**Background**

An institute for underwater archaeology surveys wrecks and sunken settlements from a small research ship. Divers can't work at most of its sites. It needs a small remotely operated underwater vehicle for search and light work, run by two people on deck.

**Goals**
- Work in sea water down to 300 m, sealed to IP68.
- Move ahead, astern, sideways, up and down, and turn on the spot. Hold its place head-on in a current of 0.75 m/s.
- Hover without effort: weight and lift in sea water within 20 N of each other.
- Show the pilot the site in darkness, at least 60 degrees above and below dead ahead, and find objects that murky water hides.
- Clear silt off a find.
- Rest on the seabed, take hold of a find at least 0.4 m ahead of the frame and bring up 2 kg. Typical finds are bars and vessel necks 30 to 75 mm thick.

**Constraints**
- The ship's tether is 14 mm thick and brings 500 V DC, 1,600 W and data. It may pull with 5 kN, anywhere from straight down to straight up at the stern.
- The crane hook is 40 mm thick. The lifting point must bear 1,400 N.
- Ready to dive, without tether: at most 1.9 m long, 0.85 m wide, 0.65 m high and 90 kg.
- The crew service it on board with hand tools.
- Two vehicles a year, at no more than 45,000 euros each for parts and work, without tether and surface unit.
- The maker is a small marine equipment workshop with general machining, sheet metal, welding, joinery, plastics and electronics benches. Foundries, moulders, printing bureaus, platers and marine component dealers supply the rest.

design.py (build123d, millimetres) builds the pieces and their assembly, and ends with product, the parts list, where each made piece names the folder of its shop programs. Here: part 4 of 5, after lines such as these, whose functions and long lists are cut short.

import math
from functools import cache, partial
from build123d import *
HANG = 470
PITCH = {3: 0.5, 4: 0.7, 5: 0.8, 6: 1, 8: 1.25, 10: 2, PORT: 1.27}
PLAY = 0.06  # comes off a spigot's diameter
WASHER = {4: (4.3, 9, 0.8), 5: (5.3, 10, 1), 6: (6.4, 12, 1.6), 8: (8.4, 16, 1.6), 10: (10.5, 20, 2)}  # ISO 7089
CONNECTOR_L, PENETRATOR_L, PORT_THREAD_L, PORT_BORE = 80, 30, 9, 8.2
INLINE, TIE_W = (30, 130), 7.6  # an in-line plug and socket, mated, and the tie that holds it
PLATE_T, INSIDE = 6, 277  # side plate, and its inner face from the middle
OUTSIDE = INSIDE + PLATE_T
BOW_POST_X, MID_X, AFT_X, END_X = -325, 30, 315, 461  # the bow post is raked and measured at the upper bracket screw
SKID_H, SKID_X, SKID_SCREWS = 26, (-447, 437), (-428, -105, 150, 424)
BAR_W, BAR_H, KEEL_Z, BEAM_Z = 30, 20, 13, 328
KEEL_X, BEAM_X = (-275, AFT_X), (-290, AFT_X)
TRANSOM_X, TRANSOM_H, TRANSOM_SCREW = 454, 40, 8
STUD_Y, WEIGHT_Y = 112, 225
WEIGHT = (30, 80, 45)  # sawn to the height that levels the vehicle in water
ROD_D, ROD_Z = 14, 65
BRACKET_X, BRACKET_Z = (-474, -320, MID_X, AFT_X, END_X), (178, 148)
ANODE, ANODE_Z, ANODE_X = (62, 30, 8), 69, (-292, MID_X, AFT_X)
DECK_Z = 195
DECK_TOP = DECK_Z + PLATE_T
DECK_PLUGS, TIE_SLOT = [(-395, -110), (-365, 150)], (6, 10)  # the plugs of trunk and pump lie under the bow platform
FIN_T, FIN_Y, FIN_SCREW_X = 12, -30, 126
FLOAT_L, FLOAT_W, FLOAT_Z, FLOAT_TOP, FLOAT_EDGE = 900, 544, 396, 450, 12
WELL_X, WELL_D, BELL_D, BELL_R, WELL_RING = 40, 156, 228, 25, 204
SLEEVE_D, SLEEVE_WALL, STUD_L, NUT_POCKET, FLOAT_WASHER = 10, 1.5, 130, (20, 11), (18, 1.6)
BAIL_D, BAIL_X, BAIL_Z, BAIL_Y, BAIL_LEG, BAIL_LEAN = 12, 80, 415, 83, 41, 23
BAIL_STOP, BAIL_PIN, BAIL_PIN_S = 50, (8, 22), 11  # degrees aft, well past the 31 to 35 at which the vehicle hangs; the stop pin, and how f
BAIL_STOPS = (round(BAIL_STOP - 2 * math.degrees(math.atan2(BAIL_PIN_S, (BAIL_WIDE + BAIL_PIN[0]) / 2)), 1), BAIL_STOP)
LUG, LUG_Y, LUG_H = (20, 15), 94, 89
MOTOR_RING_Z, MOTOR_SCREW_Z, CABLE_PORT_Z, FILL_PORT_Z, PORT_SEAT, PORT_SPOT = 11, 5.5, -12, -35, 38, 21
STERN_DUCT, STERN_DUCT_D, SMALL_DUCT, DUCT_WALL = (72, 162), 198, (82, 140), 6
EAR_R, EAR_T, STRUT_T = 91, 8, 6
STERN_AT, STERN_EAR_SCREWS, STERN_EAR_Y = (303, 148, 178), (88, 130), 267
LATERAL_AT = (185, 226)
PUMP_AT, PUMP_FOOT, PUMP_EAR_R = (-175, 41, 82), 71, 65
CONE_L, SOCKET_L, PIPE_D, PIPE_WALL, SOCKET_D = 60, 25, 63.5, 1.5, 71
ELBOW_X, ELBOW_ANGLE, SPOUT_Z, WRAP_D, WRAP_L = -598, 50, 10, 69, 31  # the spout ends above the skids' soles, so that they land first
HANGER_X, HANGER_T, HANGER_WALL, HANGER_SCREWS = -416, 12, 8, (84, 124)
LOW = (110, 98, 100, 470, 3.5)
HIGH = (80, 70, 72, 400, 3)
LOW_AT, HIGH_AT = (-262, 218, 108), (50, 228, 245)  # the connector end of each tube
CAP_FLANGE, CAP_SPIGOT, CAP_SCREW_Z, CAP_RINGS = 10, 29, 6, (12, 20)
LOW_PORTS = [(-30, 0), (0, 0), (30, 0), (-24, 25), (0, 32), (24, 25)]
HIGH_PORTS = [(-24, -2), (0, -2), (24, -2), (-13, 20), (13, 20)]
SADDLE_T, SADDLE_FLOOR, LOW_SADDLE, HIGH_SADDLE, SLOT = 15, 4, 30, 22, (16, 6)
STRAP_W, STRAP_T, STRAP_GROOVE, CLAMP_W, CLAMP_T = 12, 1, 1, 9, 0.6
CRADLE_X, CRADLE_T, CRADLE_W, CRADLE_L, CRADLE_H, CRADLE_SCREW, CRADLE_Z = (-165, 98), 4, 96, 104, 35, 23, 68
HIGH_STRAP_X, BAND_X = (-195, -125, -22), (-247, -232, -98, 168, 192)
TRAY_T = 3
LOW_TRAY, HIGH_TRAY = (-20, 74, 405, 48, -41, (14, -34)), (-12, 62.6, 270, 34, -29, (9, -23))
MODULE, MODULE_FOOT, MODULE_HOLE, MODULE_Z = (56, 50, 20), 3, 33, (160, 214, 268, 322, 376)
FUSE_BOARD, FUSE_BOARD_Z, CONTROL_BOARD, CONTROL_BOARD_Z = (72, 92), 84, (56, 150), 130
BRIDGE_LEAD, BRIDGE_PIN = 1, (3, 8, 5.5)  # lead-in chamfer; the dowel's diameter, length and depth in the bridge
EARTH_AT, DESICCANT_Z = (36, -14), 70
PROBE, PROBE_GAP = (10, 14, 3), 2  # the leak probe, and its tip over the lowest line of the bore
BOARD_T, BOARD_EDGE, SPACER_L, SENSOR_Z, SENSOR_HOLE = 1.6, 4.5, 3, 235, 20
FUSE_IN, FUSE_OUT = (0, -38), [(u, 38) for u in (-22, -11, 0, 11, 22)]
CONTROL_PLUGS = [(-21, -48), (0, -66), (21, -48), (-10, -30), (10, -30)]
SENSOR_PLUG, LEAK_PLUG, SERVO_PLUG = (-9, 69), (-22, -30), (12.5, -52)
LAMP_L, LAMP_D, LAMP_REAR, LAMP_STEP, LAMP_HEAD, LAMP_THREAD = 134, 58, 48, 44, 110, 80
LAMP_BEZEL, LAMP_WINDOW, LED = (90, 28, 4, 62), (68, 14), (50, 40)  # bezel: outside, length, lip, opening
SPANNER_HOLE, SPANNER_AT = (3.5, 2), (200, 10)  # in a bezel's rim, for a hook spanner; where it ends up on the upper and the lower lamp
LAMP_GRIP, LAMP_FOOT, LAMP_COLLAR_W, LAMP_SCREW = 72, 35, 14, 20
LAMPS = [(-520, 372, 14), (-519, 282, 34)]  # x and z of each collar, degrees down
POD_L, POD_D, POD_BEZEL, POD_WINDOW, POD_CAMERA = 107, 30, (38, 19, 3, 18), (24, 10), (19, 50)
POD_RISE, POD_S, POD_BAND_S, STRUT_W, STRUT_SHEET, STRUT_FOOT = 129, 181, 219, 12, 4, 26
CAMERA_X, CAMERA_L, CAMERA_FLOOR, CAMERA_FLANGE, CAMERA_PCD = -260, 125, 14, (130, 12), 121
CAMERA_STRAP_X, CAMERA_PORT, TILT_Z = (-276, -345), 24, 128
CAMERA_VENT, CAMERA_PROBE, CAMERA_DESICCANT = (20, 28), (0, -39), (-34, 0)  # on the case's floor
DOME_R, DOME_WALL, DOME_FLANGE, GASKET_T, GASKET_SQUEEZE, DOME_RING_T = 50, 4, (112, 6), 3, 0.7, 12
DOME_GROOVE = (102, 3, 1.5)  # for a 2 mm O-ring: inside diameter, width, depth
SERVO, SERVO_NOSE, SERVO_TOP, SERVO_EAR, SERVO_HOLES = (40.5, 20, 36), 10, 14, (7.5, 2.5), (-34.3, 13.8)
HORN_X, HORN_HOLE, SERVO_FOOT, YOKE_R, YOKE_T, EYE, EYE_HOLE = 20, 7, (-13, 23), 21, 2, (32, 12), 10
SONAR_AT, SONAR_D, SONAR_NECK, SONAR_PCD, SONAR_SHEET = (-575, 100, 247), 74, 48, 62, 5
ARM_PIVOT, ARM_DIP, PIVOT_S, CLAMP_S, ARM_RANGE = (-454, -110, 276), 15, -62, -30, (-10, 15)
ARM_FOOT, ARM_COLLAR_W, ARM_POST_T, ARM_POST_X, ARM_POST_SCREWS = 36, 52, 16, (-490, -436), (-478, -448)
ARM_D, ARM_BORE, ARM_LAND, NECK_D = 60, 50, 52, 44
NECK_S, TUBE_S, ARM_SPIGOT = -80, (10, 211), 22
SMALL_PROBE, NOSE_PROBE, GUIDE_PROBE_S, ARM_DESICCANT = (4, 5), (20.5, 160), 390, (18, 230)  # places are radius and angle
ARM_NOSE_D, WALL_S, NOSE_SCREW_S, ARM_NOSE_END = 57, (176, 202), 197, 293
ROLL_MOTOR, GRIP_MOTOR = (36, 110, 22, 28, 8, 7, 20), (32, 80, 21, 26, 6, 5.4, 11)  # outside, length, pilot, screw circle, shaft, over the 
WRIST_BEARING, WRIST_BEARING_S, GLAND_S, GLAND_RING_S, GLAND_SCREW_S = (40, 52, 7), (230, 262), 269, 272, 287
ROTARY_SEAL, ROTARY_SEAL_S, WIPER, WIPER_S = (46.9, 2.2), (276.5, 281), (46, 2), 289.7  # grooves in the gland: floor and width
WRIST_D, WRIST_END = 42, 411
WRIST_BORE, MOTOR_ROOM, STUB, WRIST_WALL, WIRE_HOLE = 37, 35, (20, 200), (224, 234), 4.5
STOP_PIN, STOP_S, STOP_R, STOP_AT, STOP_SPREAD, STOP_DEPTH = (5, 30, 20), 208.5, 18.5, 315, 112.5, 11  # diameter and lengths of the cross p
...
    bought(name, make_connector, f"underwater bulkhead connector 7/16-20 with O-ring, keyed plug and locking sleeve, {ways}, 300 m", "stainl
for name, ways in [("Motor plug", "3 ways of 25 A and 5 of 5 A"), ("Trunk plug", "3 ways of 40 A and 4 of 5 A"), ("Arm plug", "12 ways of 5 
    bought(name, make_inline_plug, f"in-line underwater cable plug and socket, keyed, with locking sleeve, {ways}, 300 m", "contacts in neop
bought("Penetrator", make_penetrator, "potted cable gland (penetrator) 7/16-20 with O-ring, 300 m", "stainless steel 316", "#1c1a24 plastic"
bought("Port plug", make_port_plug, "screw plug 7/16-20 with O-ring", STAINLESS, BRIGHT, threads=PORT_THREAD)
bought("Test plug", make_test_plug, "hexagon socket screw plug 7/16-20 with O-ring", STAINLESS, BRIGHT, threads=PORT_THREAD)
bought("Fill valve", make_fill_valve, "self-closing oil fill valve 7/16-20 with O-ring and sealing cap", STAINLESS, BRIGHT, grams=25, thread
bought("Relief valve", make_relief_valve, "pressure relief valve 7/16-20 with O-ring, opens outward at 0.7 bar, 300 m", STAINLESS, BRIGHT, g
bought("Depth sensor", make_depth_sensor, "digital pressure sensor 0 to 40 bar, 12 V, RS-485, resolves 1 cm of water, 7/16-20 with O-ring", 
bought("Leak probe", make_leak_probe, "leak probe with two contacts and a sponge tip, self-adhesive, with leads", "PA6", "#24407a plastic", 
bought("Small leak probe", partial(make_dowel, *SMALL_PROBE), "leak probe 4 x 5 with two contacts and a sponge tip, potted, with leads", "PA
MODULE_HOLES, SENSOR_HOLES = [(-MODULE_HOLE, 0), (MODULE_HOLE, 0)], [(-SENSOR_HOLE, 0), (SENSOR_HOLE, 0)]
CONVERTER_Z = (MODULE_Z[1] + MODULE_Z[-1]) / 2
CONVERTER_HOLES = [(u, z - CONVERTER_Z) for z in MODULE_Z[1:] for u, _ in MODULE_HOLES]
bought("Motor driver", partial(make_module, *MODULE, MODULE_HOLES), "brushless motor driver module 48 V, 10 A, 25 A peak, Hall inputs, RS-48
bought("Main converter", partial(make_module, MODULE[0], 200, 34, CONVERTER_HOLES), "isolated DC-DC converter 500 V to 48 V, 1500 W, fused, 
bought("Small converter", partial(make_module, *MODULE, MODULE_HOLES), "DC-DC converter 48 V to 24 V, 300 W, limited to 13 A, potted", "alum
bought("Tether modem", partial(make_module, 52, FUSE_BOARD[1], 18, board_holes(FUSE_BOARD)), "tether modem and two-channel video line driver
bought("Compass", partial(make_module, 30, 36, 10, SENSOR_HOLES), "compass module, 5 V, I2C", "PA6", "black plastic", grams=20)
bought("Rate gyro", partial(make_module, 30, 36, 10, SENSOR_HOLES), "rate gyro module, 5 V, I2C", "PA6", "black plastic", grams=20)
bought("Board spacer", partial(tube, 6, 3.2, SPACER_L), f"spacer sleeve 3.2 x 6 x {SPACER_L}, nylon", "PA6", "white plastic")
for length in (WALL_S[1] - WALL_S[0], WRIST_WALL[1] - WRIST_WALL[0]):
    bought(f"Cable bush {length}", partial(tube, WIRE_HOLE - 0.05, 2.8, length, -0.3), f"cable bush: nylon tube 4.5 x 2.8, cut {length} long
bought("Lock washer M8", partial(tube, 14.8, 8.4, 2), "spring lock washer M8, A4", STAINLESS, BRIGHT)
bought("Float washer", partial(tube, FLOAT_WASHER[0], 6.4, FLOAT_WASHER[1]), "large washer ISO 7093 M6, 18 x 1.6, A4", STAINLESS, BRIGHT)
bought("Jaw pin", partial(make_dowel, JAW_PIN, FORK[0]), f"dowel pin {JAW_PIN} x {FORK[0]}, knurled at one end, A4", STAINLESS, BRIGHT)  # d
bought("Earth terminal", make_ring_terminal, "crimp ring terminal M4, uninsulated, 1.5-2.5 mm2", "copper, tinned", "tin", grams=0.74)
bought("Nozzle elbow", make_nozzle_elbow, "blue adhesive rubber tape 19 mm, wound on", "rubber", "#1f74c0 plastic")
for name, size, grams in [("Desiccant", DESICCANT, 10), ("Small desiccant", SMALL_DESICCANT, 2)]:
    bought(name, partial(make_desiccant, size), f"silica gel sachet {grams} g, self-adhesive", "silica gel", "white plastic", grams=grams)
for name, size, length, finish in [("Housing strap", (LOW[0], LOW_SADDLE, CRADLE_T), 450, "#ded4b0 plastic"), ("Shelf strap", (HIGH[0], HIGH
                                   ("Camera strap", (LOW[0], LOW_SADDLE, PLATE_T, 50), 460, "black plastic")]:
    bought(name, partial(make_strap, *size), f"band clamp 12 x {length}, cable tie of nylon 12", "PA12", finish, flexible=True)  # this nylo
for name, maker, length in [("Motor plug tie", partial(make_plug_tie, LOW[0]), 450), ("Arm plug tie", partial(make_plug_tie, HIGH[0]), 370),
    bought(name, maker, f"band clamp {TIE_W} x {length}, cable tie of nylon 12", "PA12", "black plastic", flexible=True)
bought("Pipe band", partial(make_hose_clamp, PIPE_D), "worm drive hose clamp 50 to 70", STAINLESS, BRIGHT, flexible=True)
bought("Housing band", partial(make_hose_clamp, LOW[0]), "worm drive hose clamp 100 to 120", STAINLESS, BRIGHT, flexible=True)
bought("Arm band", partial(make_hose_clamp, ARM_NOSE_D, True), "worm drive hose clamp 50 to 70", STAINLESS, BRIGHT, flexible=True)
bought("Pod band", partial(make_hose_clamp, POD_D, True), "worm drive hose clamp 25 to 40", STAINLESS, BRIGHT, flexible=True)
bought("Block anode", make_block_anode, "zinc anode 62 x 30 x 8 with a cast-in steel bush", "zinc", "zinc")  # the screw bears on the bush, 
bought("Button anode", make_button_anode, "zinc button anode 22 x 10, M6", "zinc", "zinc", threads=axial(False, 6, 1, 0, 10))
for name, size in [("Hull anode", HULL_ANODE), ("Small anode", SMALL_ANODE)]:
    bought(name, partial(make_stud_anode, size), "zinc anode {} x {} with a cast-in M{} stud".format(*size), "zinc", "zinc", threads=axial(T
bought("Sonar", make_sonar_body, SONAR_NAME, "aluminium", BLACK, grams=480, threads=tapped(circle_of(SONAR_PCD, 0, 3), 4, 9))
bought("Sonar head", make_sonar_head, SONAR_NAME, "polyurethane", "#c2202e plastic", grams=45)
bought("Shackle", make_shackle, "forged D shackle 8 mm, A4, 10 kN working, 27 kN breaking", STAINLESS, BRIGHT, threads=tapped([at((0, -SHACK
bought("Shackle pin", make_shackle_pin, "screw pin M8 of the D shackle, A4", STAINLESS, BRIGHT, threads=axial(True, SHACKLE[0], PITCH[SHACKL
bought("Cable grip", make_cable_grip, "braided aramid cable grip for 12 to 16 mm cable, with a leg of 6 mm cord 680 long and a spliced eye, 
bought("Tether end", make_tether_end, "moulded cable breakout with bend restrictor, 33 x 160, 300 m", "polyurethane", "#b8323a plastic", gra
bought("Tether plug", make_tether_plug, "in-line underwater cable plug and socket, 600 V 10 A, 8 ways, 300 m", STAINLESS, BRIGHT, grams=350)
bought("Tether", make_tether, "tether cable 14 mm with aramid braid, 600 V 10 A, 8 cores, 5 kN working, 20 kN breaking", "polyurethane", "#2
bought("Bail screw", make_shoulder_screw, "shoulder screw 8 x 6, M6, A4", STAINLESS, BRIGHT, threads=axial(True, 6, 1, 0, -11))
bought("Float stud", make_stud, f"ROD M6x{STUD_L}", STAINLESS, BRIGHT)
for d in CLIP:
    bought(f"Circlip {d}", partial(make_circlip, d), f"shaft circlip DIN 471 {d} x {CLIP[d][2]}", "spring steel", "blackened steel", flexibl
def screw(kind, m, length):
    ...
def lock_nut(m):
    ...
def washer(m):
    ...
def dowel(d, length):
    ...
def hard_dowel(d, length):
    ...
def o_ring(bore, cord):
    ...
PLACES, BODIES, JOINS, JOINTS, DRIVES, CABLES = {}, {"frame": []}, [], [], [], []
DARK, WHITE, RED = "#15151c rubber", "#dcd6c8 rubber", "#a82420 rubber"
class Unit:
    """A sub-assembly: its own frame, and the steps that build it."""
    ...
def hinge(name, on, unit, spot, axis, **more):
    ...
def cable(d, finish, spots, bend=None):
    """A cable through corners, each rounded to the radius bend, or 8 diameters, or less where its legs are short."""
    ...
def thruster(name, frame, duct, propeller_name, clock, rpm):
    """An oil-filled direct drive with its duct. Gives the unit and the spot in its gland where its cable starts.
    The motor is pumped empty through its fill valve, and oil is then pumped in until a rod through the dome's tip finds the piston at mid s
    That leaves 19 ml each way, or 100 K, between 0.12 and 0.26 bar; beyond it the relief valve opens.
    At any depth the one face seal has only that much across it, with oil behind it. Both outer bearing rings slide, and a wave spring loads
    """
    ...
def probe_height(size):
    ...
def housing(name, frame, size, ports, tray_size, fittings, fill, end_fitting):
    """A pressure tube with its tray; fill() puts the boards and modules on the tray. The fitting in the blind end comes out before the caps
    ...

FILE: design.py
def mount(rack, piece, place, holes, bridges=()):
    for z in bridges:
        bridge = rack.put("Heat bridge", Pos(0, 0, z), -Y, 70)
        rack.fit(dowel(*BRIDGE_PIN[:2]), [at((0, BRIDGE_FLOOR - BRIDGE_PIN[2], z), Y)], 20, press=bridge)
    rack.put(piece, place, Y, 60)
    rack.fit(screw("Button", 3, 12 if bridges else 6), [place * p for p in flat(holes, MODULE_FOOT)])


def mount_board(rack, piece, place, size):
    rack.fit("Board spacer", [place * p for p in flat(board_holes(size), 0)])
    rack.put(piece, place * Pos(0, 0, SPACER_L), Y, 40)
    rack.fit(screw("Button", 3, 8), [place * p for p in flat(board_holes(size), SPACER_L + BOARD_T)])


def power_tray(rack, bay):
    mount(rack, "Tether modem", bay(FUSE_BOARD_Z), board_holes(FUSE_BOARD))
    mount(rack, "Small converter", bay(MODULE_Z[0]), MODULE_HOLES, MODULE_Z[:1])
    mount(rack, "Main converter", bay(CONVERTER_Z), CONVERTER_HOLES, MODULE_Z[1:])


def driver_tray(rack, bay):
    mount_board(rack, "Fuse board", bay(FUSE_BOARD_Z), FUSE_BOARD)
    for z in MODULE_Z:
        mount(rack, "Motor driver", bay(z), MODULE_HOLES, [z])


def control_tray(module, rack, bay):
    mount_board(rack, "Control board", bay(CONTROL_BOARD_Z), CONTROL_BOARD)
    mount(rack, module, bay(SENSOR_Z), SENSOR_HOLES)


def clamp_on(unit, piece, size, place, way, gripped, travel=160):
    unit.put(piece, place, way, travel, clamp=gripped)
    unit.fit(screw("Cap", 5, 16), [place * p for p in pinch_spots(*size[:3])], 25)


def lamp(name, frame, side, clock):
    unit = Unit(name, frame)
    body = unit.put("Lamp body")
    unit.put("LED module", Pos(0, 0, LAMP_PANE_Z), Z, 70)
    pane = unit.sub("window", Pos(0, 0, LAMP_PANE_Z))
    pane.put("Lamp window")
    pane.seal(LAMP_WINDOW[0] - 3, 2.5, 2)
    unit.add(pane, Z, 30)
    unit.put("Lamp bezel", Pos(0, 0, LAMP_L - LAMP_BEZEL[1]) * Rot(0, 0, clock), Z, 40)
    unit.fit("Connector", [at((0, 0, 0), -Z)], 30)
    clamp_on(unit, "Lamp collar", LAMP_COLLAR, Pos(0, 0, LAMP_GRIP) * Rot(0, 0 if side > 0 else 180, 0), -Z, body)
    unit.fit("Small anode", lamp_anode(), 20)
    return unit


def gripper(frame):
    """Palm, jaws and grip drive: one cartridge that slides into the wrist tube."""
    unit = Unit("gripper", frame, "wrist")
    palm = unit.put("Palm")
    unit.fit("Hull anode", [PALM_ANODE])  # the wrist's own, as only bearings join it to the arm
    unit.seal(WRIST_BORE - 3, PALM_RING_S, 2)
    unit.put("Rod seal", Pos(0, 0, ROD_SEAL_S), -Z, 40)
    unit.put("Rod bush", Pos(0, 0, PALM_S), -Z, 40, press=palm)
    linkage = unit.sub("linkage", body="push rod")
    rod = linkage.put("Push rod")
    slant = math.degrees(math.asin((JAW_Y + HEEL[1]) / LINK_L))
    for side, hand in ((1, "starboard"), (-1, "port")):
        jaw = linkage.sub(hand, at((0, side * JAW_Y, JAW_S), -X * side, Z), f"{hand} jaw")
        steel = jaw.put("Jaw")
        jaw.put("Jaw bush", Pos(0, 0, -JAW_T / 2), Z, 30, press=steel)
        finger = jaw.put("Finger", way=Vector(0.7, -0.7, 0), travel=40)
        jaw.fit(screw("Button", 4, 16), [at((x, JAW_BACK, 0), Y) for x in FINGER_SCREWS])
        jaw.fit("Finger pad", pad_places(), 20, glue=finger)
        links = [jaw.put("Link", Pos(CROSS_S - JAW_S, -JAW_Y, z) * Rot(0, 0, slant), Z * s, 20, f"{hand} link") for z, s in ((LINK_IN, 1), (-LINK_OUT - LINK_T, -1))]
        jaw.put(dowel(LINK_PIN, 14), Pos(*HEEL, -LINK_OUT - LINK_T + 0.1), Z, 30, f"{hand} link", press=links)
        linkage.add(jaw, Y * side, 50)
        hinge(f"{hand} jaw", "wrist", jaw, (0, 0, 0), Z)
        hinge(f"{hand} link", "push rod", unit, (0, 0, CROSS_S), X)
        LOOPS.append({"between": [f"{hand} link", f"{hand} jaw"], "at": jaw.point(*HEEL, 0), "axis": jaw.way(Z)})
    linkage.put(dowel(LINK_PIN, 14), at((-7, 0, CROSS_S), X), X, 30, press=rod)
    unit.add(linkage, Z, 130)
    unit.fit("Jaw pin", [at((-FORK[0] / 2, s * JAW_Y, JAW_S), X) for s in (-1, 1)], press=palm)
    nut = unit.put("Drive nut", way=-Z, travel=40, body="push rod")
    unit.put(dowel(3, 18), at((-7, 0, KEY_S), X), X, 30, "push rod", press=[nut, rod])
    unit.fit("Limit magnet", [at((0, 1.6 - (NUT_D - PLAY) / 2, MAGNET_S), -Y)], body="push rod", glue=nut)
    unit.put(dowel(3, 8), Pos(*polar(*CLOCK_PIN), PALM_S - 4), -Z, 20)
    guide = unit.put("Nut guide", way=-Z, travel=70)
    unit.fit("Limit switch", [at((0, -SWITCH_R, s), -Y) for s in SWITCH_S], glue=guide)
    unit.fit("Small leak probe", [at((0, -SWITCH_R, GUIDE_PROBE_S), -Y)], glue=guide)  # behind the rod seal
    drive = unit.sub("drive")
    drive.put("Bearing block")
    spindle = drive.sub("screw", body="grip screw")
    lead_screw = spindle.put("Lead screw")
    washers = [spindle.place(f"Thrust bearing {kind} washer", Pos(0, 0, THRUST_S), body) for kind, body in (("shaft", "grip screw"), ("housing", "wrist"))]
    spindle.step(washers, -Z, 30)
    drive.add(spindle, Z, 40)
    inner, _ = drive.bearing("Screw bearing", SCREW_BEARING_S, -Z, "grip screw")
    JOINS.extend([ring, lead_screw, "press"] for ring in (washers[0], inner))
    drive.put("Circlip 10", Pos(0, 0, SCREW_BEARING_S - CLIP[10][2]), "opened", body="grip screw")
    motor = [drive.place("Grip motor", Pos(0, 0, BLOCK_S[0])), drive.place("Grip motor shaft", Pos(0, 0, BLOCK_S[0]), "grip screw")]
    drive.step(motor, -Z, 40)
    drive.fit(screw("Cap", 3, 22), circle_of(GRIP_MOTOR[3], BLOCK_S[1], 4, 45))
    unit.add(drive, -Z, 50)
    hinge("grip screw", "wrist", unit, (0, 0, BLOCK_S[1]), Z, range=[0, round(STROKE / PITCH[10] * 360)])
    JOINTS.append({"name": "push rod", "type": "slide", "on": "wrist", "moves": "push rod", "at": unit.point(0, 0, KEY_S), "axis": unit.way(Z), "range": [-round(STROKE, 2), 0]})
    COUPLES.append({"follows": "push rod", "drive": "grip screw", "ratio": -PITCH[10] / 360, "between": [nut, lead_screw]})
    DRIVES.append({"joint": "grip screw", "by": motor, "rated": 0.9, "peak": 0.95, "speed": 720})  # held to 0.94 A: at 300 m the vees press with 90 N shut and 45 N open, and hold a wet bar of 25 to 85 mm against 40 N or more
    return unit


def arm(frame):
    unit = Unit("arm", frame, "arm pitch")
    unit.put("Arm tube")
    nose = unit.sub("nose")
    wall = nose.put("Arm nose")
    nose.seal(47, NOSE_RING_S, 3)
    nose.put(f"Cable bush {WALL_S[1] - WALL_S[0]}", Pos(*WIRE_AT, WALL_S[0]), -Z, 40, glue=wall)
    nose.fit("Small leak probe", [Pos(*polar(*NOSE_PROBE), WALL_S[1] - SMALL_PROBE[1])], 130, glue=wall)  # behind the rotary seals
    stops = nose.fit(hard_dowel(STOP_PIN[0], STOP_PIN[2]), flat(STOP_PINS, WALL_S[1] - STOP_DEPTH), 130, press=wall)
    turned_to = Rot(0, 0, -WRIST_POSE)
    motor = [nose.place("Roll motor", Pos(0, 0, WALL_S[0])), nose.place("Roll motor shaft", Pos(0, 0, WALL_S[0]) * turned_to, "wrist")]
    nose.step(motor, -Z, 40)
    nose.fit(screw("Cap", 3, 30), circle_of(ROLL_MOTOR[3], WALL_S[1], 4, 45), 130)
    wrist = nose.sub("wrist", turned_to, "wrist")
    barrel = wrist.put("Wrist tube")
    wrist.put(f"Cable bush {WRIST_WALL[1] - WRIST_WALL[0]}", Pos(*WRIST_WIRE_AT, WRIST_WALL[0]), -Z, 60, glue=barrel)
    gland = wrist.sub("gland", Rot(0, 0, WRIST_POSE), unit.body)
    gland.put("Wrist gland")
    gland.seal(WRIST_BEARING[1] - 3, GLAND_RING_S, 2)
    for piece, s in (*(("Wrist seal", s) for s in ROTARY_SEAL_S), ("Wrist wiper", WIPER_S)):
        gland.put(piece, Pos(0, 0, s + 0.1), "opened")
    wrist.add(gland, -Z, 110)
    for k in (1, 0):
        inner, _ = wrist.bearing("Wrist bearing", WRIST_BEARING_S[k], -Z, "wrist", unit.body)
        JOINS.append([inner, barrel, "press"])
        if k:
            wrist.put("Bearing spacer", Pos(0, 0, SPACER_S), -Z, 100, unit.body)
    wrist.put("Circlip 40", Pos(0, 0, WRIST_BEARING_S[0] - CLIP[40][2]), "opened")
    hub = wrist.put("Drive hub", way=-Z, travel=30)
    finger, = wrist.fit(hard_dowel(*STOP_PIN[:2]), cross_pin(-STUB[0] / 2), press=[barrel, hub])
    hinge("arm pitch", "frame", unit, (0, 0, PIVOT_S), Y, range=[*ARM_RANGE], holds_by=["Arm collar-1", "Arm post-1"])
    hinge("wrist", unit.body, unit, (0, 0, ARM_NOSE_END), Z, range=[-WRIST_TURN, WRIST_TURN])
    STOPS.extend({"joint": "wrist", "at": side * WRIST_TURN, "between": [finger, pin]} for side, pin in zip(SIDES, stops))
    STOPS.extend({"joint": "arm pitch", "at": end, "between": ["Cap screw M8x30-2", "Arm post-1"]} for end in ARM_RANGE)
    DRIVES.append({"joint": "wrist", "by": motor, "rated": 8, "peak": 8.8, "speed": 60})  # held to 0.85 A; at each start it creeps to a stop pin, and the encoder counts from there
    wrist.add(gripper(wrist.frame), Z, 190)
    wrist.fit(screw("Button", 3, 6), radial(WRIST_D, PALM_SCREW_S, 4))
    nose.add(wrist, Z, 130)
    nose.fit(screw("Button", 3, 6), radial(ARM_NOSE_D, GLAND_SCREW_S, 3, 60))
    unit.add(nose, Z, 170)
    root = unit.sub("root")
    neck = root.put("Arm root")
    root.seal(47, ROOT_RING_S, 3)
    root.fit("Penetrator", [at((0, 0, NECK_S), -Z)])
    root.fit("Test plug", root_seats()[:1])  # for the vacuum test; it comes out before the radial screws do, and vents the arm
    root.fit("Hull anode", root_seats()[1:])
    root.fit("Small desiccant", [Rot(0, 0, ARM_DESICCANT[1]) * Pos(ARM_DESICCANT[0], 0, TUBE_S[0] + ARM_SPIGOT)], glue=neck)
    unit.add(root, -Z, 40)
    unit.fit(screw("Button", 4, 10), radial(ARM_D, ROOT_SCREW_S, 4) + radial(ARM_D, NOSE_SCREW_S, 4))
    clamp_on(unit, "Arm collar", ARM_COLLAR, at((0, 0, (PIVOT_S + CLAMP_S) / 2), -Z, -Y), -Z, neck)
    pod = unit.sub("camera", Pos(POD_RISE, 0, POD_S))
    shell = pod.put("Pod body")
    pod.put("Pod camera", Pos(0, 0, POD_PANE_Z), Z, 80)
    pane = pod.sub("window", Pos(0, 0, POD_PANE_Z))
    pane.put("Pod window")
    pane.seal(POD_WINDOW[0] - 3, 2.5, 2)
    pod.add(pane, Z, 30)
    pod.put("Pod bezel", Pos(0, 0, POD_L - POD_BEZEL[1]), Z, 30)
    pod.fit("Camera connector", [at((0, 0, 0), -Z)], 30)
    pod.fit("Small anode", pod_anode(), 20)
    strut = unit.put("Pod strut", Pos(0, 0, POD_BAND_S + 19) * Rot(180, 0, 0), X, 40)
    unit.put("Arm band", Pos(0, 0, POD_BAND_S) * Rot(0, 0, 90), "opened", clamp=[strut, wall])
    unit.add(pod, X, 60)
    unit.put("Pod band", Pos(POD_RISE, 0, POD_BAND_S) * Rot(0, 0, -90), "opened", clamp=[strut, shell])
    return unit, wrist, pod


def tilt_camera(frame):
    unit = Unit("bow camera", frame)
    case = unit.put("Camera case")
    unit.fit("Port plug", [at((*CAMERA_VENT, 0), -Z)])  # for the vacuum test, and to vent it
    unit.fit("Camera connector", [at((CAMERA_PORT, 0, 0), -Z)], 30)
    unit.fit("Hull anode", [at((-CAMERA_PORT, 0, 0), -Z)])
    unit.fit("Leak probe", [Pos(*CAMERA_PROBE, CAMERA_FLOOR) * Rot(0, 0, 90)], CAMERA_L, glue=case)
    unit.fit("Small desiccant", [Pos(*CAMERA_DESICCANT, CAMERA_FLOOR)], CAMERA_L, glue=case)
    head = unit.sub("head", Pos(0, 0, TILT_Z))
    head.put("Servo bracket")
    servo = [head.place("Tilt servo", Pos()), head.place("Tilt servo horn", at((0, 0, 0), X, -Z), "camera tilt")]
    head.step(servo, X, 50)
    head.fit(screw("Button", 3, 6), [at((SERVO_SEAT + SERVO_EAR[1], y, z), X) for y, z in SERVO_SCREWS])
    eye = head.sub("yoke", body="camera tilt")
    eye.put("Camera yoke")
    eye.put("Tilt camera", Pos(0, 0, YOKE_R + YOKE_T), Z, 30)
    eye.fit(screw("Button", 3, 6), [at((s * EYE_HOLE, 0, YOKE_R), -Z) for s in (-1, 1)])
    head.add(eye, X, 60)
    head.fit(screw("Button", 3, 6), [at((HORN_X + YOKE_T, s * HORN_HOLE, 0), X) for s in (-1, 1)], body="camera tilt")
    unit.add(head, Z, 140)
    unit.fit(screw("Button", 4, 10), servo_feet(CAMERA_FLOOR + TRAY_T), 170)
    unit.put(o_ring(DOME_GROOVE[0], 2), Pos(0, 0, CAMERA_L - DOME_GROOVE[2] / 2), Z, 70)
    unit.put("Camera dome", Pos(0, 0, CAMERA_L), Z, 70)
    unit.put("Dome gasket", Pos(0, 0, CAMERA_L + DOME_FLANGE[1] - GASKET_SQUEEZE / 2), Z, 70)
    unit.put("Dome ring", Pos(0, 0, CAMERA_L), Z, 70)
    unit.fit(screw("Cap", 4, 20), circle_of(CAMERA_PCD, CAMERA_L + DOME_RING_T, 6))
    hinge("camera tilt", "frame", head, (0, 0, 0), X, range=[-75, 75])
    DRIVES.append({"joint": "camera tilt", "by": servo, "rated": 0.5, "peak": 1, "speed": 300})
    return unit


def upright(y, t):
    """Stands a plate of thickness t, drawn in x and z, with its middle at y."""
    return Pos(0, y + t / 2, 0) * Rot(90, 0, 0)


def side_frame(rov, side):
    unit, out, face = rov.sub("port side" if side < 0 else "starboard side"), Y * side, side * OUTSIDE
    inward = Rot(0, 0, 0 if side < 0 else 180)
    unit.put("Side plate", upright(side * (INSIDE + PLATE_T / 2), PLATE_T))
    unit.put("Skid", upright(side * (OUTSIDE + PLATE_T / 2), PLATE_T), out, 20)
    unit.fit(screw("Button", 6, 12), [at((x, face + side * PLATE_T, KEEL_Z), out) for x in SKID_SCREWS])
    unit.put("Lamp bracket", upright(side * (OUTSIDE + PLATE_T / 2), PLATE_T), out, 20)
    for k, x in enumerate(BRACKET_X):
        unit.put("Deck bracket", at((x, side * INSIDE, DECK_Z), X * side, -out), -out, 40)
        unit.fit(screw("Button", 6, 14 if k else 20), [at((x, face + (0 if k else side * PLATE_T), z), out) for z in BRACKET_Z])
    for x in CRADLE_X:
        unit.put("Cradle", Pos(x, side * INSIDE, CRADLE_FLOOR) * inward, -out, 40)
    unit.fit(screw("Button", 6, 20), [at((x, face, z), out) for x, z in CRADLE_SCREWS])
    unit.fit(lock_nut(6), [at((x, side * (INSIDE - CRADLE_T), z), -out) for x, z in CRADLE_SCREWS], 120)
    unit.fit(screw("Button", 6, 16), [at((x, face, ANODE_Z), out) for x in ANODE_X])
    unit.fit("Button anode", [at((x, side * INSIDE, ANODE_Z), -out) for x in ANODE_X])
    return unit


def strap_down(rov, unit, piece, saddle_piece, strap, xs, centre, seats, way):
    places = [at((x, *centre), X, Y) for x in xs]
    saddles = [rov.put(saddle_piece, p, Z, 40) for p in places]
    rov.add(unit, way)
    for place, saddle_name, seat in zip(places, saddles, seats):
        rov.put(strap, place, "threaded", clamp=[piece, saddle_name, seat])


LOOPS, COUPLES, STOPS = [], [], []
SIDES = (-1, 1)
rov = Unit("", Pos(0, 0, HANG))

# The frame's floor
rov.add(side_frame(rov, -1))
for x in KEEL_X:
    rov.put("Cross bar", Pos(x, 0, KEEL_Z), Y, 60)
rov.put("Stern rod", Pos(END_X, 0, ROD_Z), Y, 60)
rov.add(side_frame(rov, 1), Y, 200)
for side in SIDES:
    skid = side * (OUTSIDE + PLATE_T)
    rov.fit("Block anode", [at((KEEL_X[1], skid, KEEL_Z), Y * side, -X * side)])
    rov.fit(screw("Button", 8, 30), [at((KEEL_X[0], skid, KEEL_Z), Y * side)])
    rov.fit(screw("Button", 8, 40), [at((KEEL_X[1], skid + side * ANODE[2], KEEL_Z), Y * side)], 55)
    rov.fit(screw("Button", 6, 16), [at((END_X, side * OUTSIDE, ROD_Z), Y * side)])
weights = flat([*pair(AFT_X, STUD_Y), (AFT_X, WEIGHT_Y)], FIN_FOOT)  # aft and to starboard, against the arm's weight
for place in weights:
    rov.put("Trim weight", place, [Z * 60, X * 300])
rov.fit(screw("Cap", 6, 65), [p * Pos(0, 0, WEIGHT[2]) for p in weights], 100)

# The grey housings: power to port, thruster drivers to starboard
grey = {}
POWER_FITTINGS = ["Feed connector", "Penetrator", "Penetrator", "Depth sensor", "Feed connector", "Port plug"]  # tether and trunk are potted in; all that is wired comes out with the tray
for k, (side, name, fittings, fill) in enumerate([(-1, "power housing", POWER_FITTINGS, power_tray), (1, "driver housing", ["Penetrator"] * len(LOW_PORTS), driver_tray)]):
    centre = (side * LOW_AT[1], LOW_AT[2])
    grey[side] = housing(name, rov.frame * at((LOW_AT[0], *centre), X, Y), LOW, LOW_PORTS, LOW_TRAY, fittings, fill, "Relief valve")
    strap_down(rov, grey[side], f"Large tube-{k + 1}", "Large saddle", "Housing strap", CRADLE_X, centre, [f"Cradle-{2 * k + j}" for j in (1, 2)], [Vector(0, -12 * side, 12), Y * -110 * side, Z * 400])
    for x in BAND_X:
        rov.put("Housing band", at((x, *centre), X * side, Y * side), "opened", clamp=f"Large tube-{k + 1}")

# The silt pump and its nozzle
pump, pump_lead = thruster("silt pump", rov.frame * at(PUMP_AT, -X, -Y), "Pump casing", "Impeller", 90, 2400)
pump.put("Pump cone", Pos(0, 0, SMALL_DUCT[1]), Z, 30)
pump.washed(screw("Cap", 4, 25), 4, circle_of(2 * PUMP_EAR_R, SMALL_DUCT[1] + EAR_T, 3, 90))
pump.washed(lock_nut(4), 4, circle_of(2 * PUMP_EAR_R, SMALL_DUCT[1] - EAR_T, 3, 90, -Z), 12)
pump.seal(63, SMALL_DUCT[1] + PIPE_RING_Z, 2)
nozzle = pump.sub("nozzle", Pos(0, 0, PUMP_AT[0] - PIPE_X), "nozzle")
pipe = nozzle.put("Nozzle pipe")
spout = Pos(0, 0, PIPE_L) * Rot(ELBOW_ANGLE, 0, 0)
mouthpiece, = nozzle.fit("Nozzle spout", [spout], 30, weld=pipe)
nozzle.put("Nozzle elbow", Pos(0, 0, PIPE_L), "wound", glue=[pipe, mouthpiece])
seat = Pos(0, 0, PIPE_X - HANGER_X)
hanger = nozzle.put("Pipe hanger", seat, -Z, 60, pump.body)
nozzle.fit(screw("Cap", 5, 16), [seat * p for p in pinch_spots(PIPE_D, HANGER_WALL, HANGER_T)], 25, pump.body)
nozzle.put("Pipe band", seat * Pos(0, 0, -(HANGER_T + CLAMP_W) / 2 - 0.3), "opened", clamp=pipe)  # keeps the pipe in the cone while the hanger is slack
pump.add(nozzle, Z, 40)
hinge("nozzle", "frame", nozzle, (0, 0, PIPE_X - HANGER_X), Z, holds_by=[hanger, pipe])  # the hanger's screw sets the spout down for work, or aside for the ship's deck
rov.add(pump)
rov.fit(screw("Countersunk", 6, 40), [at((KEEL_X[0], FIN_Y, KEEL_Z - BAR_H / 2), -Z)])
rov.washed(screw("Button", 6, 25), 6, [Pos(KEEL_X[0], PUMP_AT[1] + PUMP_FOOT, FIN_FOOT + EAR_T)])
rov.washed(lock_nut(6), 6, [Pos(KEEL_X[0], FIN_Y, FIN_FOOT + EAR_T)], 20)

# The deck and what stands on it
rov.put("Deck", Pos(0, 0, DECK_Z), Z, 250)
rov.fit(screw("Button", 6, 14), flat(DECK_SCREWS, DECK_TOP))
rov.fit(screw("Button", 6, 16), flat([(HANGER_X, y) for y in HANGER_SCREWS], DECK_TOP))
stern_leads = {}
for side, name, duct, blades in ((-1, "port propeller", "Port duct", "Right propeller"), (1, "starboard propeller", "Starboard duct", "Left propeller")):
    unit, stern_leads[side] = thruster(name, rov.frame * at((STERN_AT[0], side * STERN_AT[1], STERN_AT[2]), X, Y), duct, blades, -90, 1200)
    rov.add(unit)
rov.washed(screw("Button", 6, 16), 6, flat(EAR_SCREWS, DECK_TOP + EAR_T))
olive = {}
for k, (side, name, module) in enumerate([(-1, "port control housing", "Rate gyro"), (1, "starboard control housing", "Compass")]):
    centre = (side * HIGH_AT[1], HIGH_AT[2])
    olive[side] = housing(name, rov.frame * at((HIGH_AT[0], *centre), -X, -Y), HIGH, HIGH_PORTS, HIGH_TRAY, ["Penetrator"] * len(HIGH_PORTS), partial(control_tray, module), "Port plug")
    strap_down(rov, olive[side], f"Small tube-{k + 1}", "Small saddle", "Shelf strap", HIGH_STRAP_X, centre, ["Deck-1"] * 3, Z)
CAMERA_Z = DECK_TOP + SADDLE_FLOOR + LOW[0] / 2
camera = tilt_camera(rov.frame * at((CAMERA_X, 0, CAMERA_Z), -X, -Y))
strap_down(rov, camera, "Camera case-1", "Large saddle", "Camera strap", CAMERA_STRAP_X, (0, CAMERA_Z), ["Deck-1"] * 2, Z)
sonar = rov.sub("sonar", Pos(SONAR_AT))
sonar.put("Sonar bracket", Pos(0, 0, DECK_TOP - SONAR_AT[2]))
sonar.step([sonar.place(piece, Pos()) for piece in ("Sonar", "Sonar head")], -Z, 120)
sonar.fit(screw("Button", 4, 12), circle_of(SONAR_PCD, SONAR_SHEET, 3), 60)
rov.add(sonar, Z, 150)
rov.fit(screw("Button", 6, 12), flat(SONAR_SCREWS, DECK_TOP + SONAR_SHEET))

# The arm
rov.put("Arm post", Pos(ARM_PIVOT[0], 0, ARM_PIVOT[2]) * upright(ARM_POST_Y, ARM_POST_T), Z, 150)
rov.fit(screw("Button", 8, 25), [at((x, ARM_POST_Y, DECK_Z), -Z) for x in ARM_POST_SCREWS])
ARM_WAY = Vector(-math.cos(math.radians(ARM_DIP)), 0, -math.sin(math.radians(ARM_DIP)))
boom, wrist, pod = arm(rov.frame * at(ARM_PIVOT, ARM_WAY, Y.cross(ARM_WAY)) * Pos(0, 0, -PIVOT_S))
rov.add(boom, Z, 400)
clamp_spots = [at(Vector(ARM_PIVOT) + ARM_WAY * s - Y * (ARM_FOOT + ARM_POST_T), -Y) for s in (0, CLAMP_S - PIVOT_S)]
rov.fit(washer(8), clamp_spots, 20, "arm pitch")
rov.fit("Lock washer M8", [p * Pos(0, 0, WASHER[8][2]) for p in clamp_spots], 20, "arm pitch")
rov.fit(screw("Cap", 8, 30), [p * Pos(0, 0, WASHER[8][2] + 2) for p in clamp_spots], 40, "arm pitch")

# The fin, with the lateral thruster
fin = rov.sub("fin")
fin.put("Fin", upright(FIN_Y, FIN_T))
lateral, lateral_lead = thruster("lateral propeller", rov.frame * at((LATERAL_AT[0], FIN_Y - FIN_T / 2 + SMALL_DUCT[0], LATERAL_AT[1]), -Y, X), "Small duct", "Small propeller", -90, 1800)
fin.add(lateral, -Y, 220)
fin.washed(screw("Cap", 5, 16), 5, [at((LATERAL_AT[0] + u, FIN_Y - FIN_T / 2 - EAR_T, LATERAL_AT[1] + v), -Y) for u, v in (polar(EAR_R, 45 + 90 * k) for k in range(4))], 70)
rov.add(fin)
rov.fit(screw("Countersunk", 6, 35), [at((AFT_X, FIN_Y, KEEL_Z - BAR_H / 2), -Z)])

# The beams and the vertical thruster
for x in BEAM_X:
    rov.put("Cross bar", Pos(x, 0, BEAM_Z) * Rot(0, 180, 0), Z, 100)
rov.put("Transom", Pos(TRANSOM_X, 0, TRANSOM_Z), Z, 100)
lifter = rov.sub("lifting beam")
lifter.put("Lifting beam", Pos(WELL_X, 0, BEAM_Z))
bail_pins = []
for side in SIDES:
    lug = lifter.put("Bail lug", Pos(BAIL_X, 0, BEAM_TOP) * upright(side * LUG_Y, 0), Z, 30)
    bail_pins += lifter.fit(dowel(*BAIL_PIN), [at((BAIL_X + BAIL_PIN_AT[0], side * (LUG_Y + LUG[1] / 2), BAIL_Z + BAIL_PIN_AT[1]), -Y * side)], 30, press=lug)
lifter.fit(screw("Button", 8, 35), [at((*spot, FIN_TOP), -Z) for spot in pair(BAIL_X, LUG_Y)])
rov.add(lifter, Z, 120)
rov.fit(screw("Button", 8, 25), [at((x, side * OUTSIDE, z), Y * side) for x, z in BEAM_SCREWS for side in SIDES])
rov.fit(screw("Cap", 6, 55), [Pos(TRANSOM_X, 0) * p for p in flat(TRANSOM_SCREWS, FIN_TOP + TRANSOM_H)], 70)
rov.fit(screw("Countersunk", 6, 35), [Pos(x, FIN_Y, BEAM_TOP) for x in (AFT_X, FIN_SCREW_X)])
vertical, vertical_lead = thruster("vertical propeller", rov.frame * Pos(WELL_X, 0, BEAM_TOP - SMALL_DUCT[0]), "Small duct", "Small propeller", 90, 1800)
rov.add(vertical, Z, 320)
rov.washed(screw("Cap", 5, 16), 5, [Pos(WELL_X, 0) * p for p in circle_of(2 * EAR_R, BEAM_TOP + EAR_T, 4, 45)], 100)

# The lamps
lamps = {}
for side in SIDES:
    for k, (x, z, dip) in enumerate(LAMPS):
        ahead = Vector(-math.cos(math.radians(dip)), 0, -math.sin(math.radians(dip)))
        lamps[side, k] = lamp(f"{'port' if side < 0 else 'starboard'} {('upper', 'lower')[k]} lamp", rov.frame * at((x, side * (OUTSIDE + PLATE_T + LAMP_FOOT), z), ahead, -Y) * Pos(0, 0, -LAMP_GRIP), side, SPANNER_AT[k])
        rov.add(lamps[side, k], Y * side, 120)
    rov.fit(screw("Button", 5, 12), [at((x, side * OUTSIDE, z), -Y * side) for x, z in LAMP_SCREWS], 20)

# The float and the bail
rov.fit("Float stud", flat(STUDS, FLOAT_TOP - 0.5))
rov.put("Float block", travel=200)
rov.put("Float slab", travel=120)
rov.fit("Float sleeve", flat(STUDS, BEAM_TOP), 140)
rov.fit("Float washer", flat(STUDS, BEAM_TOP + SLEEVE_L))
rov.fit(lock_nut(6), flat(STUDS, BEAM_TOP + SLEEVE_L + FLOAT_WASHER[1]))
rov.put("Bail", Pos(BAIL_X, 0, BAIL_Z) * Rot(0, BAIL_LEAN, 0), Z, 80, "bail")
rov.fit("Bail screw", [at((BAIL_X, side * (LUG_Y - LUG[1] / 2), BAIL_Z), -Y * side) for side in SIDES], 30)
hinge("bail", "frame", rov, (BAIL_X, 0, BAIL_Z), Y, slack=True, range=[end - BAIL_LEAN for end in BAIL_STOPS])
STOPS.extend({"joint": "bail", "at": end - BAIL_LEAN, "between": ["Bail-1", bail_pins[0]]} for end in BAIL_STOPS)

# The tether. Its pull goes from the ship's side of the plug through grip and shackle into the fin; plug and cable end lie slack beside the grip's leg.
anchor = rov.sub("tether", Pos(TETHER_AT[0], FIN_Y, TETHER_AT[1]) * Rot(0, 90 + TETHER_DIP, 0) * Rot(0, 0, 180), "tether")
fall, END_ASIDE = anchor.sub("fall", FALL), (TETHER_END[0] + ROPE_D) / 2
shackle = anchor.put("Shackle")
grip = anchor.put("Cable grip", way="tied", tie=shackle)  # its eye is spliced round the bow
tether = anchor.put("Tether", FALL * Pos(PLUG_ASIDE, 0, PLUG_END - TETHER_POTTED), "threaded", tie=grip)  # the braid is wound round it, and tightens under pull
anchor.put("Tether plug", FALL * Pos(PLUG_ASIDE, 0, TETHER_PLUG_S), -Z.rotate(Axis.Y, TETHER_DIP - TETHER_FALL), 30, glue=tether)
cable_end = anchor.put("Tether end", Pos(END_ASIDE, 0, TETHER_END_S), X, 40)
for s in TETHER_TIES:
    anchor.put("Tether tie", Pos(END_ASIDE, 0, TETHER_END_S + s) * Rot(0, 0, -90), "threaded", clamp=[cable_end, grip])
rov.add(anchor, Vector(anchor.way(Z)), 60)
rov.fit("Shackle pin", [at((TETHER_AT[0], FIN_Y - SHACKLE_HALF, TETHER_AT[1]), -Y)], body="tether")  # moused with wire
hinge("tether", "frame", anchor, (0, 0, 0), Y, slack=True)

# Supply and signals
#   500 V DC, 3 A: surface unit (stop button, contactor, insulation monitor) -> tether -> main converter; it has no socket on the vehicle.
#     The stop button opens the contactor, which cuts every drive; 0.5 s without data stops them too. Data and video: tether -> modem.
#   Earth: the tether's earth core -> the stud in the power housing's cap; a core of the trunk cable -> the stud in the driver housing's cap.
#   48 V, 30 A: main converter -> trunk cable with its plug -> fuse board (five 10 A, 58 V fuses) -> five motor drivers, which share
#     one RS-485 pair from the modem. Each driver reaches the three phases and the Hall sensors of its motor by one cable
#     with a plug in it: port, starboard, vertical and lateral propellers, silt pump.
#     The modem has its own lead from the main converter, so no fault on 24 V costs the data; it feeds and reads the depth sensor.
#   24 V, 13 A at most: small converter -> one feed cable to each control board (5 A fuse), with RS-485 and a video pair. The pair's return carries
#     no load: it meets ground only at the camera, and ends on a differential input of the modem.
#     Port board: two bridges -> arm cable with its plug -> roll motor with its encoder, grip motor with its two limit switches;
#       two switches -> port lamps, 0.9 A each; arm camera.
#     Starboard board: two switches -> starboard lamps; sonar; bow camera cable.
#     Each lamp has its own 1.5 A fuse, and sonar and arm camera 0.5 A; a diode and a capacitor keep the processor up while one blows.
#   5 V, 1 A: a regulator on each control board -> its processor, encoder, limit switches, bow camera, and by I2C compass and rate gyro.
#   5 V, 3 A: a second regulator -> its own pair in the bow camera cable -> tilt servo, 2.2 A when stalled.
#   Leak probes: control housings -> their boards; arm and bow camera -> a core of their cables -> the boards' second input;
#     power housing -> modem; driver housing -> a pair of the trunk cable -> modem.
# Each outside cable is tied to the frame or a housing every 150 mm, clear of the propellers; only the plugs' ties are drawn
TRAY_Z, BOW, OVER_MODULES, SHELF_LANE_Z = CAP_SPIGOT, LOW_AT[0] - CAP_FLANGE - CONNECTOR_L, 8, HIGH_AT[2] + HIGH_PORTS[0][1]
DECK_PLUG_Z, (TRUNK_X, _), (PUMP_PLUG_X, _) = DECK_Z - INLINE[0] / 2, *DECK_PLUGS


def into(unit, port, end, run=45):
    """From a port of a housing to where the cable lands inside; in a grey housing it first rises over the modules."""
    if unit not in grey.values() or port[1] >= OVER_MODULES:
        return unit.spots((*port, 0), (*port, TRAY_Z + end[2] - run), (end[0], end[1], TRAY_Z + end[2]))
    rise = [(*port, 0), (*port, TRAY_Z + 6), (port[0], OVER_MODULES, TRAY_Z + 30)]
    return unit.spots(*rise, (port[0], OVER_MODULES, TRAY_Z + end[2] - run), (end[0], end[1], TRAY_Z + end[2]))


def plug_on(piece, tie, tube_name, d, centre, x, angle):
    """Ties an in-line plug to a housing, at an angle up from starboard; gives the y and z of its cable."""
    out = Vector(0, *polar(1, angle))
    middle = Vector(x, *centre) + out * (d + INLINE[0]) / 2
    plug = rov.put(piece, at(middle, X) * Pos(0, 0, -INLINE[1] / 2), out, 10)
    rov.put(tie, at((x, *centre), X, X.cross(out)), "threaded", clamp=[plug, tube_name])
    return middle.Y, middle.Z


def plug_under_deck(piece, spot):
    place = at((*spot, DECK_PLUG_Z), Y, X)
    plug = rov.put(piece, place * Pos(0, 0, -INLINE[1] / 2), -Z, 10)
    rov.put("Deck tie", place, "threaded", clamp=[plug, "Deck-1"])


def bow_loop(side, port, ahead, lane):
    y, z = side * LOW_AT[1] + port[0], LOW_AT[2] + port[1]
    return rov.spots((BOW - ahead, lane, z), (BOW - ahead, y, z))


def to_board(side, k, ahead=None, lane=None):
    port, (u, z) = HIGH_PORTS[k], CONTROL_PLUGS[k]
    y, high, aft = side * HIGH_AT[1] - port[0], HIGH_AT[2] + port[1], HIGH_AT[0] + CAP_FLANGE + PENETRATOR_L
    turn = rov.spots((aft + ahead, side * lane, high), (aft + ahead, y, high)) if lane else rov.spots((aft + 24, y, 304), (aft + 24, y, high))
    return turn + into(olive[side], port, (u, HIGH_TRAY[0] + SPACER_L + BOARD_T + 4, CONTROL_BOARD_Z + z), 30 if lane else 50)


MODULE_TOP = LOW_TRAY[0] + MODULE[2]
runs = []
for lead, way, start, plug_x, angle, port, ahead in [
        (stern_leads[1], [(291, 148, 62), (235, 148, 62)], 180, 60, 212, LOW_PORTS[0], 0),
        (stern_leads[-1], [(291, -148, 62), (235, -140, 62)], 140, -15, 184, LOW_PORTS[1], 16),
        (lateral_lead, [(185, 58, 112), (130, 70, 112)], 70, -135, 156, LOW_PORTS[3], 0),
        (vertical_lead, [(40, 112, 244)], 65, -50, 128, LOW_PORTS[4], -14)]:
    y, z = plug_on("Motor plug", "Motor plug tie", "Large tube-2", LOW[0], LOW_AT[1:], plug_x, angle)
    runs.append((lead + rov.spots(*way, (start, y, z), (LOW_AT[0], y, z), (BOW - ahead, y - 10, z)) + bow_loop(1, port, ahead, y)[1:], port))
plug_under_deck("Motor plug", DECK_PLUGS[1])
port = LOW_PORTS[5]
way = [(PUMP_AT[0] - CABLE_PORT_Z, PUMP_AT[1], DECK_PLUG_Z), (PUMP_PLUG_X, PUMP_AT[1], DECK_PLUG_Z), (PUMP_PLUG_X, LOW_AT[1] + port[0], DECK_PLUG_Z)]
runs.append((pump_lead + rov.spots(*way) + bow_loop(1, port, BOW - PUMP_PLUG_X, 0)[1:], port))
for k, (run, port) in enumerate(runs):
    cable(7, DARK, run + into(grey[1], port, (port[0] * 0.8, MODULE_TOP + 1, MODULE_Z[k] + 10), 40), 30)
    u, z = FUSE_OUT[k]
    cable(3.5, RED, grey[1].spots((u, LOW_TRAY[0] + SPACER_L + BOARD_T + 1, TRAY_Z + FUSE_BOARD_Z + z), (u, 18, TRAY_Z + FUSE_BOARD_Z + z), (u, 18, TRAY_Z + MODULE_Z[k] - 12), (u, MODULE_TOP, TRAY_Z + MODULE_Z[k] - 12)), 13)
TRUNK, y = LOW_PORTS[1], LOW_AT[1] + LOW_PORTS[2][0]
cable(8, DARK, into(grey[-1], TRUNK, (-12, 2, MODULE_Z[1] - 19))[::-1] + rov.spots((TRUNK_X, -LOW_AT[1], LOW_AT[2]), (TRUNK_X, -LOW_AT[1], DECK_PLUG_Z), (TRUNK_X, y, DECK_PLUG_Z), (TRUNK_X, y, LOW_AT[2]))
      + grey[1].spots((*LOW_PORTS[2], 0), (*LOW_PORTS[2], TRAY_Z + 14), (FUSE_IN[0] + 12, LOW_TRAY[0] + SPACER_L + BOARD_T + 5, TRAY_Z + FUSE_BOARD_Z + FUSE_IN[1])))
plug_under_deck("Trunk plug", DECK_PLUGS[0])
cable(8, DARK, anchor.spots((END_ASIDE, 0, TETHER_END_S + TETHER_END[1]), (END_ASIDE, 0, TETHER_END_S - 28), (END_ASIDE + 12, -52, 8)) + rov.spots((430, 22, 290), (350, 5, 270), (300, 10, 150), (215, 0, 95), (110, -130, 90), (-250, -135, LOW_AT[2])) + bow_loop(-1, LOW_PORTS[2], 30, -135)
      + into(grey[-1], LOW_PORTS[2], (18, 2, MODULE_Z[1] - 19)))
cable(3.5, RED, grey[-1].spots((0, 8, TRAY_Z + MODULE_Z[1] - 19), (0, 8, TRAY_Z + MODULE_Z[0] + 15), (0, MODULE_TOP, TRAY_Z + MODULE_Z[0] + 5)))
cable(3.5, RED, grey[-1].spots((0, MODULE_TOP, TRAY_Z + MODULE_Z[0] - 12), (0, 10, TRAY_Z + MODULE_Z[0] - 28), (0, 10, TRAY_Z + FUSE_BOARD_Z + 40), (0, MODULE_TOP - 2, TRAY_Z + FUSE_BOARD_Z + 25)))
cable(2, RED, grey[-1].spots((8, 8, TRAY_Z + MODULE_Z[1] - 19), (8, 8, TRAY_Z + FUSE_BOARD_Z + 35), (8, MODULE_TOP - 2, TRAY_Z + FUSE_BOARD_Z + 35)), 7)
for aside, colour in ((-1.2, RED), (1.2, DARK)):  # the depth sensor's supply pair and its data pair
    port, u = (LOW_PORTS[3][0] + aside, LOW_PORTS[3][1]), aside - 12
    cable(2, colour, grey[-1].spots((*port, PORT_THREAD_L - CAP_FLANGE), (*port, TRAY_Z + 20), (u, 16, TRAY_Z + 44), (u, 16, TRAY_Z + 64), (u, MODULE_TOP - 2, TRAY_Z + 64)), 10)
for side in SIDES:
    port, u, v = LOW_PORTS[2], EARTH_AT[0] - 9, EARTH_AT[1]
    cable(2.4, "#7aa828 rubber", grey[side].spots((*port, TRAY_Z - 2), (*port, TRAY_Z + 20), (u - 20, v, TRAY_Z + 20), (u - 20, v, TRAY_Z + 2), (u, v, TRAY_Z + 2)), 8)
for port in (TRUNK, LOW_PORTS[2]):
    cable(2, DARK, grey[-1].spots((*port, TRAY_Z - 2), (*port, TRAY_Z + 12), (port[0] * 0.6 + 6, 10, TRAY_Z + 28), (port[0] * 0.6 + 6, 10, TRAY_Z + 52), (port[0] * 0.6 + 6, MODULE_TOP - 2, TRAY_Z + 52)), 7)
bus = [(31, 1, TRAY_Z - 2), (31, 1, TRAY_Z + 12), (33, 10, TRAY_Z + 40), (33, 10, TRAY_Z + MODULE_Z[0] - 20), (25, 10, TRAY_Z + MODULE_Z[0] - 5), (25, MODULE_TOP, TRAY_Z + MODULE_Z[0] - 5)]
cable(2, DARK, grey[1].spots(*bus), 7)
for a, b in zip(MODULE_Z, MODULE_Z[1:]):
    cable(2, DARK, grey[1].spots((25, MODULE_TOP, TRAY_Z + a + 15), (25, 8, TRAY_Z + a + 15), (25, 8, TRAY_Z + b - 5), (25, MODULE_TOP, TRAY_Z + b - 5)), 7)
for side, port, ahead, lane, way in [(-1, LOW_PORTS[4], 28, -150, [(-275, -150, 140), (-190, -150, SHELF_LANE_Z)]),
                                     (1, LOW_PORTS[0], 50, -118, [(-265, -118, 108), (-150, -80, 205), (-70, -20, 222), (-50, 150, 228), (20, 150, SHELF_LANE_Z)])]:
    cable(7, DARK, (bow_loop(-1, port, ahead, lane) + into(grey[-1], port, (port[0] * 0.6, MODULE_TOP - 1, FUSE_BOARD_Z + 10), 40))[::-1] + rov.spots(*way) + to_board(side, 1, 42, 150), 40)
for (side, k), unit in lamps.items():
    way = [(-265, side * 318, 400), (-150, side * 298, 304)] if k == 0 else [(-275, side * 310, 378), (-185, side * 296, 302)]
    near = 3 if (side < 0) == (k == 0) else 4
    y = side * HIGH_AT[1] - HIGH_PORTS[near][0]
    cable(6, WHITE, unit.spots((0, 0, LAMP_PANE_Z - LED[1]), (0, 0, -CONNECTOR_L - (25 if k == 0 else 42))) + rov.spots(*way, (-85 - 40 * (k != 0), y, 304)) + to_board(side, near), 110)
cable(6, WHITE, pod.spots((0, 0, POD_PANE_Z - POD_CAMERA[1]), (0, 0, -CONNECTOR_L - 85)) + rov.spots((-455, -120, 345), (-380, -135, 296), (-260, -162, SHELF_LANE_Z)) + to_board(-1, 0, 28, 162), 150)
y, z = plug_on("Arm plug", "Arm plug tie", "Small tube-1", HIGH[0], (-HIGH_AT[1], HIGH_AT[2]), MID_X, 52)
turn = to_board(-1, 2, 56, -y)[1:]
cable(7, DARK, boom.spots((0, 0, 30), (0, 0, NECK_S - PENETRATOR_L - 45)) + rov.spots((-290, -125, 292), (-150, y, z), (turn[0][1].X, y, z)) + turn, 60)
cable(6, DARK, camera.spots((CAMERA_PORT, 0, 40), (CAMERA_PORT, 0, -CONNECTOR_L - 55)) + rov.spots((-110, 162, 258), (-20, 162, 258), (40, 162, SHELF_LANE_Z)) + to_board(1, 2, 28, 162), 45)
cable(6, DARK, sonar.spots((*polar(SONAR_D / 2 + 19, 60), -10), (*polar(88, 60), -10)) + rov.spots((-430, 160, 240), (-300, 138, SHELF_LANE_Z)) + to_board(1, 0, 56, 138), 40)
for v, colour in ((-1.3, DARK), (0, RED), (1.3, WHITE)):
    cable(1.2, colour, camera.spots((CAMERA_PORT, v, 40), (CAMERA_PORT - 4, v, 60), (9, v, 75), (9, v, TILT_Z + SERVO_NOSE - SERVO[0])))
cable(2, DARK, camera.spots((CAMERA_PORT, 0, 40), (CAMERA_PORT, 0, 48), (30, 26, 70), (-5, 33, 82), (-34, 10, 95), (-34, 0, TILT_Z)) + [("camera tilt", p) for _, p in camera.spots((-34, 0, TILT_Z + YOKE_R + 8), (-EYE[0] / 2, 0, TILT_Z + YOKE_R + 8))])
cable(1.5, WHITE, camera.spots((*CAMERA_PROBE, CAMERA_FLOOR + PROBE[2]), (*CAMERA_PROBE, 30), (CAMERA_PORT, -24, 52), (CAMERA_PORT, -2, 52), (CAMERA_PORT, -2, 40)), 5)
BOARD_TOP, SENSOR_TOP = HIGH_TRAY[0] + SPACER_L + BOARD_T + 4, HIGH_TRAY[0] + 10
for side in SIDES:
    u, z = SENSOR_PLUG[0], TRAY_Z + CONTROL_BOARD_Z + SENSOR_PLUG[1]
    cable(2, DARK, olive[side].spots((u, BOARD_TOP, z), (u, 12, z), (u, 12, TRAY_Z + SENSOR_Z), (u, SENSOR_TOP, TRAY_Z + SENSOR_Z)), 7)
u, z = SERVO_PLUG[0], TRAY_Z + CONTROL_BOARD_Z + SERVO_PLUG[1]
cable(2.5, RED, olive[1].spots((*HIGH_PORTS[2], PORT_THREAD_L - CAP_FLANGE), (*HIGH_PORTS[2], TRAY_Z + 20), (u + 4, 9, z - 30), (u, 9, z), (u, BOARD_TOP, z)), 8)  # the servo's pair, which leaves the bow camera cable's jacket at the port
LEAK_Z = TRAY_Z + CONTROL_BOARD_Z + LEAK_PLUG[1]
for unit, size, tray_size, side, end in [(grey[-1], LOW, LOW_TRAY, -1, [(-20, 8, TRAY_Z + 48), (-20, MODULE_TOP - 2, TRAY_Z + 48)]), (grey[1], LOW, LOW_TRAY, 1, [(*LOW_PORTS[2], TRAY_Z - 2)]),
                                         *((olive[s], HIGH, HIGH_TRAY, -1, [(LEAK_PLUG[0], 8, LEAK_Z), (LEAK_PLUG[0], BOARD_TOP, LEAK_Z)]) for s in SIDES)]:
    low, u, z = probe_height(size), side * (tray_size[3] / 2 + 2), TRAY_Z + 12
    cable(1.5, WHITE, unit.spots((0, low, TRAY_Z + TRAY_T + PROBE[2]), (0, low, z), (u, tray_size[0] - 10, z), (u, min(8, end[0][1]), z), *end), 5)
rear = WALL_S[0] - ROLL_MOTOR[1]
for angle, colour in ((135, RED), (315, DARK)):
    cable(1.5, colour, boom.spots((0, 0, 30), (0, 0, 42), (*polar(ROLL_MOTOR[0] / 3, angle), 55), (*polar(ROLL_MOTOR[0] / 3, angle), rear - 3)))
cable(2.5, DARK, boom.spots((0, 0, 30), (0, 0, 38), (*polar(10, 45), 52), (*polar(10, 45), rear)))  # the encoder's four cores
cable(1.5, WHITE, boom.spots((0, 0, 30), (0, 0, 36), (*polar(*NOSE_PROBE), 56), (*polar(*NOSE_PROBE), WALL_S[1] - SMALL_PROBE[1])))
rear = BLOCK_S[0] - GRIP_MOTOR[1]
cable(1, RED, wrist.spots((*WRIST_WIRE_AT, WRIST_WALL[1] + 2), (*polar(GRIP_MOTOR[0] / 3, 315), WRIST_WALL[1] + 2), (*polar(GRIP_MOTOR[0] / 3, 315), rear - 3)))
loop = [(*polar(17.5 - 0.4 * k, 135 + 55 * k), STOP_S + 5 + 0.5 * k) for k in range(1, 6)]  # lies clear of the stop pins, and opens or closes as the wrist turns
cable(2.2, DARK, boom.spots((0, 0, 30), (0, 0, 36), (*WIRE_AT, 56), (*WIRE_AT, STOP_S + 5), *loop)
      + wrist.spots((*WRIST_WIRE_AT, WRIST_WALL[0] - 7), (*WRIST_WIRE_AT, WRIST_WALL[1] + 3), (*polar(GRIP_MOTOR[0] / 3, 135), rear - 3)))
for s, u in zip((GUIDE_PROBE_S, *SWITCH_S), (1.2, 0, -1.2)):
    cable(1, DARK, wrist.spots((u, -SWITCH_R - 5, s), (u, -16.7, s - 4), (u, -16.7, WRIST_WALL[1] + 7), (*polar(13, 200), WRIST_WALL[1] + 5), (*WRIST_WIRE_AT, WRIST_WALL[1] + 5)))
cable(20, "#261c22 rubber", anchor.spots((END_ASIDE, 0, TETHER_END_S + TETHER_END[1]), (END_ASIDE, 0, TETHER_KNEE + 10)) + fall.spots((PLUG_ASIDE, 0, TETHER_PLUG_S)), 160)

@cache
def shape(piece):
    return MAKERS[piece]()


def copies(piece):
    return [place * shape(piece) for place in PLACES[piece]]


if __name__ == "__main__":
    assembly = Compound(children=[
        *copies("Side plate"),  # Side plate
        *copies("Skid"),  # Skid
        *copies("Button screw M6x12"),  # Button screw M6x12
        *copies("Lamp bracket"),  # Lamp bracket
        *copies("Deck bracket"),  # Deck bracket
        *copies("Button screw M6x20"),  # Button screw M6x20
        *copies("Button screw M6x14"),  # Button screw M6x14
        *copies("Cradle"),  # Cradle
        *copies("Lock nut M6"),  # Lock nut M6
        *copies("Button screw M6x16"),  # Button screw M6x16
        *copies("Button anode"),  # Button anode
        *copies("Cross bar"),  # Cross bar
        *copies("Stern rod"),  # Stern rod
        *copies("Block anode"),  # Block anode
        *copies("Button screw M8x30"),  # Button screw M8x30
        *copies("Button screw M8x40"),  # Button screw M8x40
        *copies("Trim weight"),  # Trim weight
        *copies("Cap screw M6x65"),  # Cap screw M6x65
        *copies("Large tube"),  # Large tube
        *copies("Large connector cap"),  # Large connector cap
        *copies("O ring 94x3.5"),  # O ring 94x3.5
        *copies("Domed cap"),  # Domed cap
        *copies("Relief valve"),  # Relief valve
        *copies("Feed connector"),  # Feed connector
        *copies("Penetrator"),  # Penetrator
        *copies("Port plug"),  # Port plug
        *copies("Hull anode"),  # Hull anode
        *copies("Earth terminal"),  # Earth terminal
        *copies("Cap screw M4x8"),  # Cap screw M4x8
        *copies("Large tray"),  # Large tray
        *copies("Leak probe"),  # Leak probe
        *copies("Tether modem"),  # Tether modem
        *copies("Button screw M3x6"),  # Button screw M3x6
        *copies("Heat bridge"),  # Heat bridge
        *copies("Small converter"),  # Small converter
        *copies("Button screw M3x12"),  # Button screw M3x12
        *copies("Main converter"),  # Main converter
        *copies("Cap screw M4x12"),  # Cap screw M4x12
        *copies("Desiccant"),  # Desiccant
        *copies("Button screw M4x10"),  # Button screw M4x10
        *copies("Large saddle"),  # Large saddle
        *copies("Housing strap"),  # Housing strap
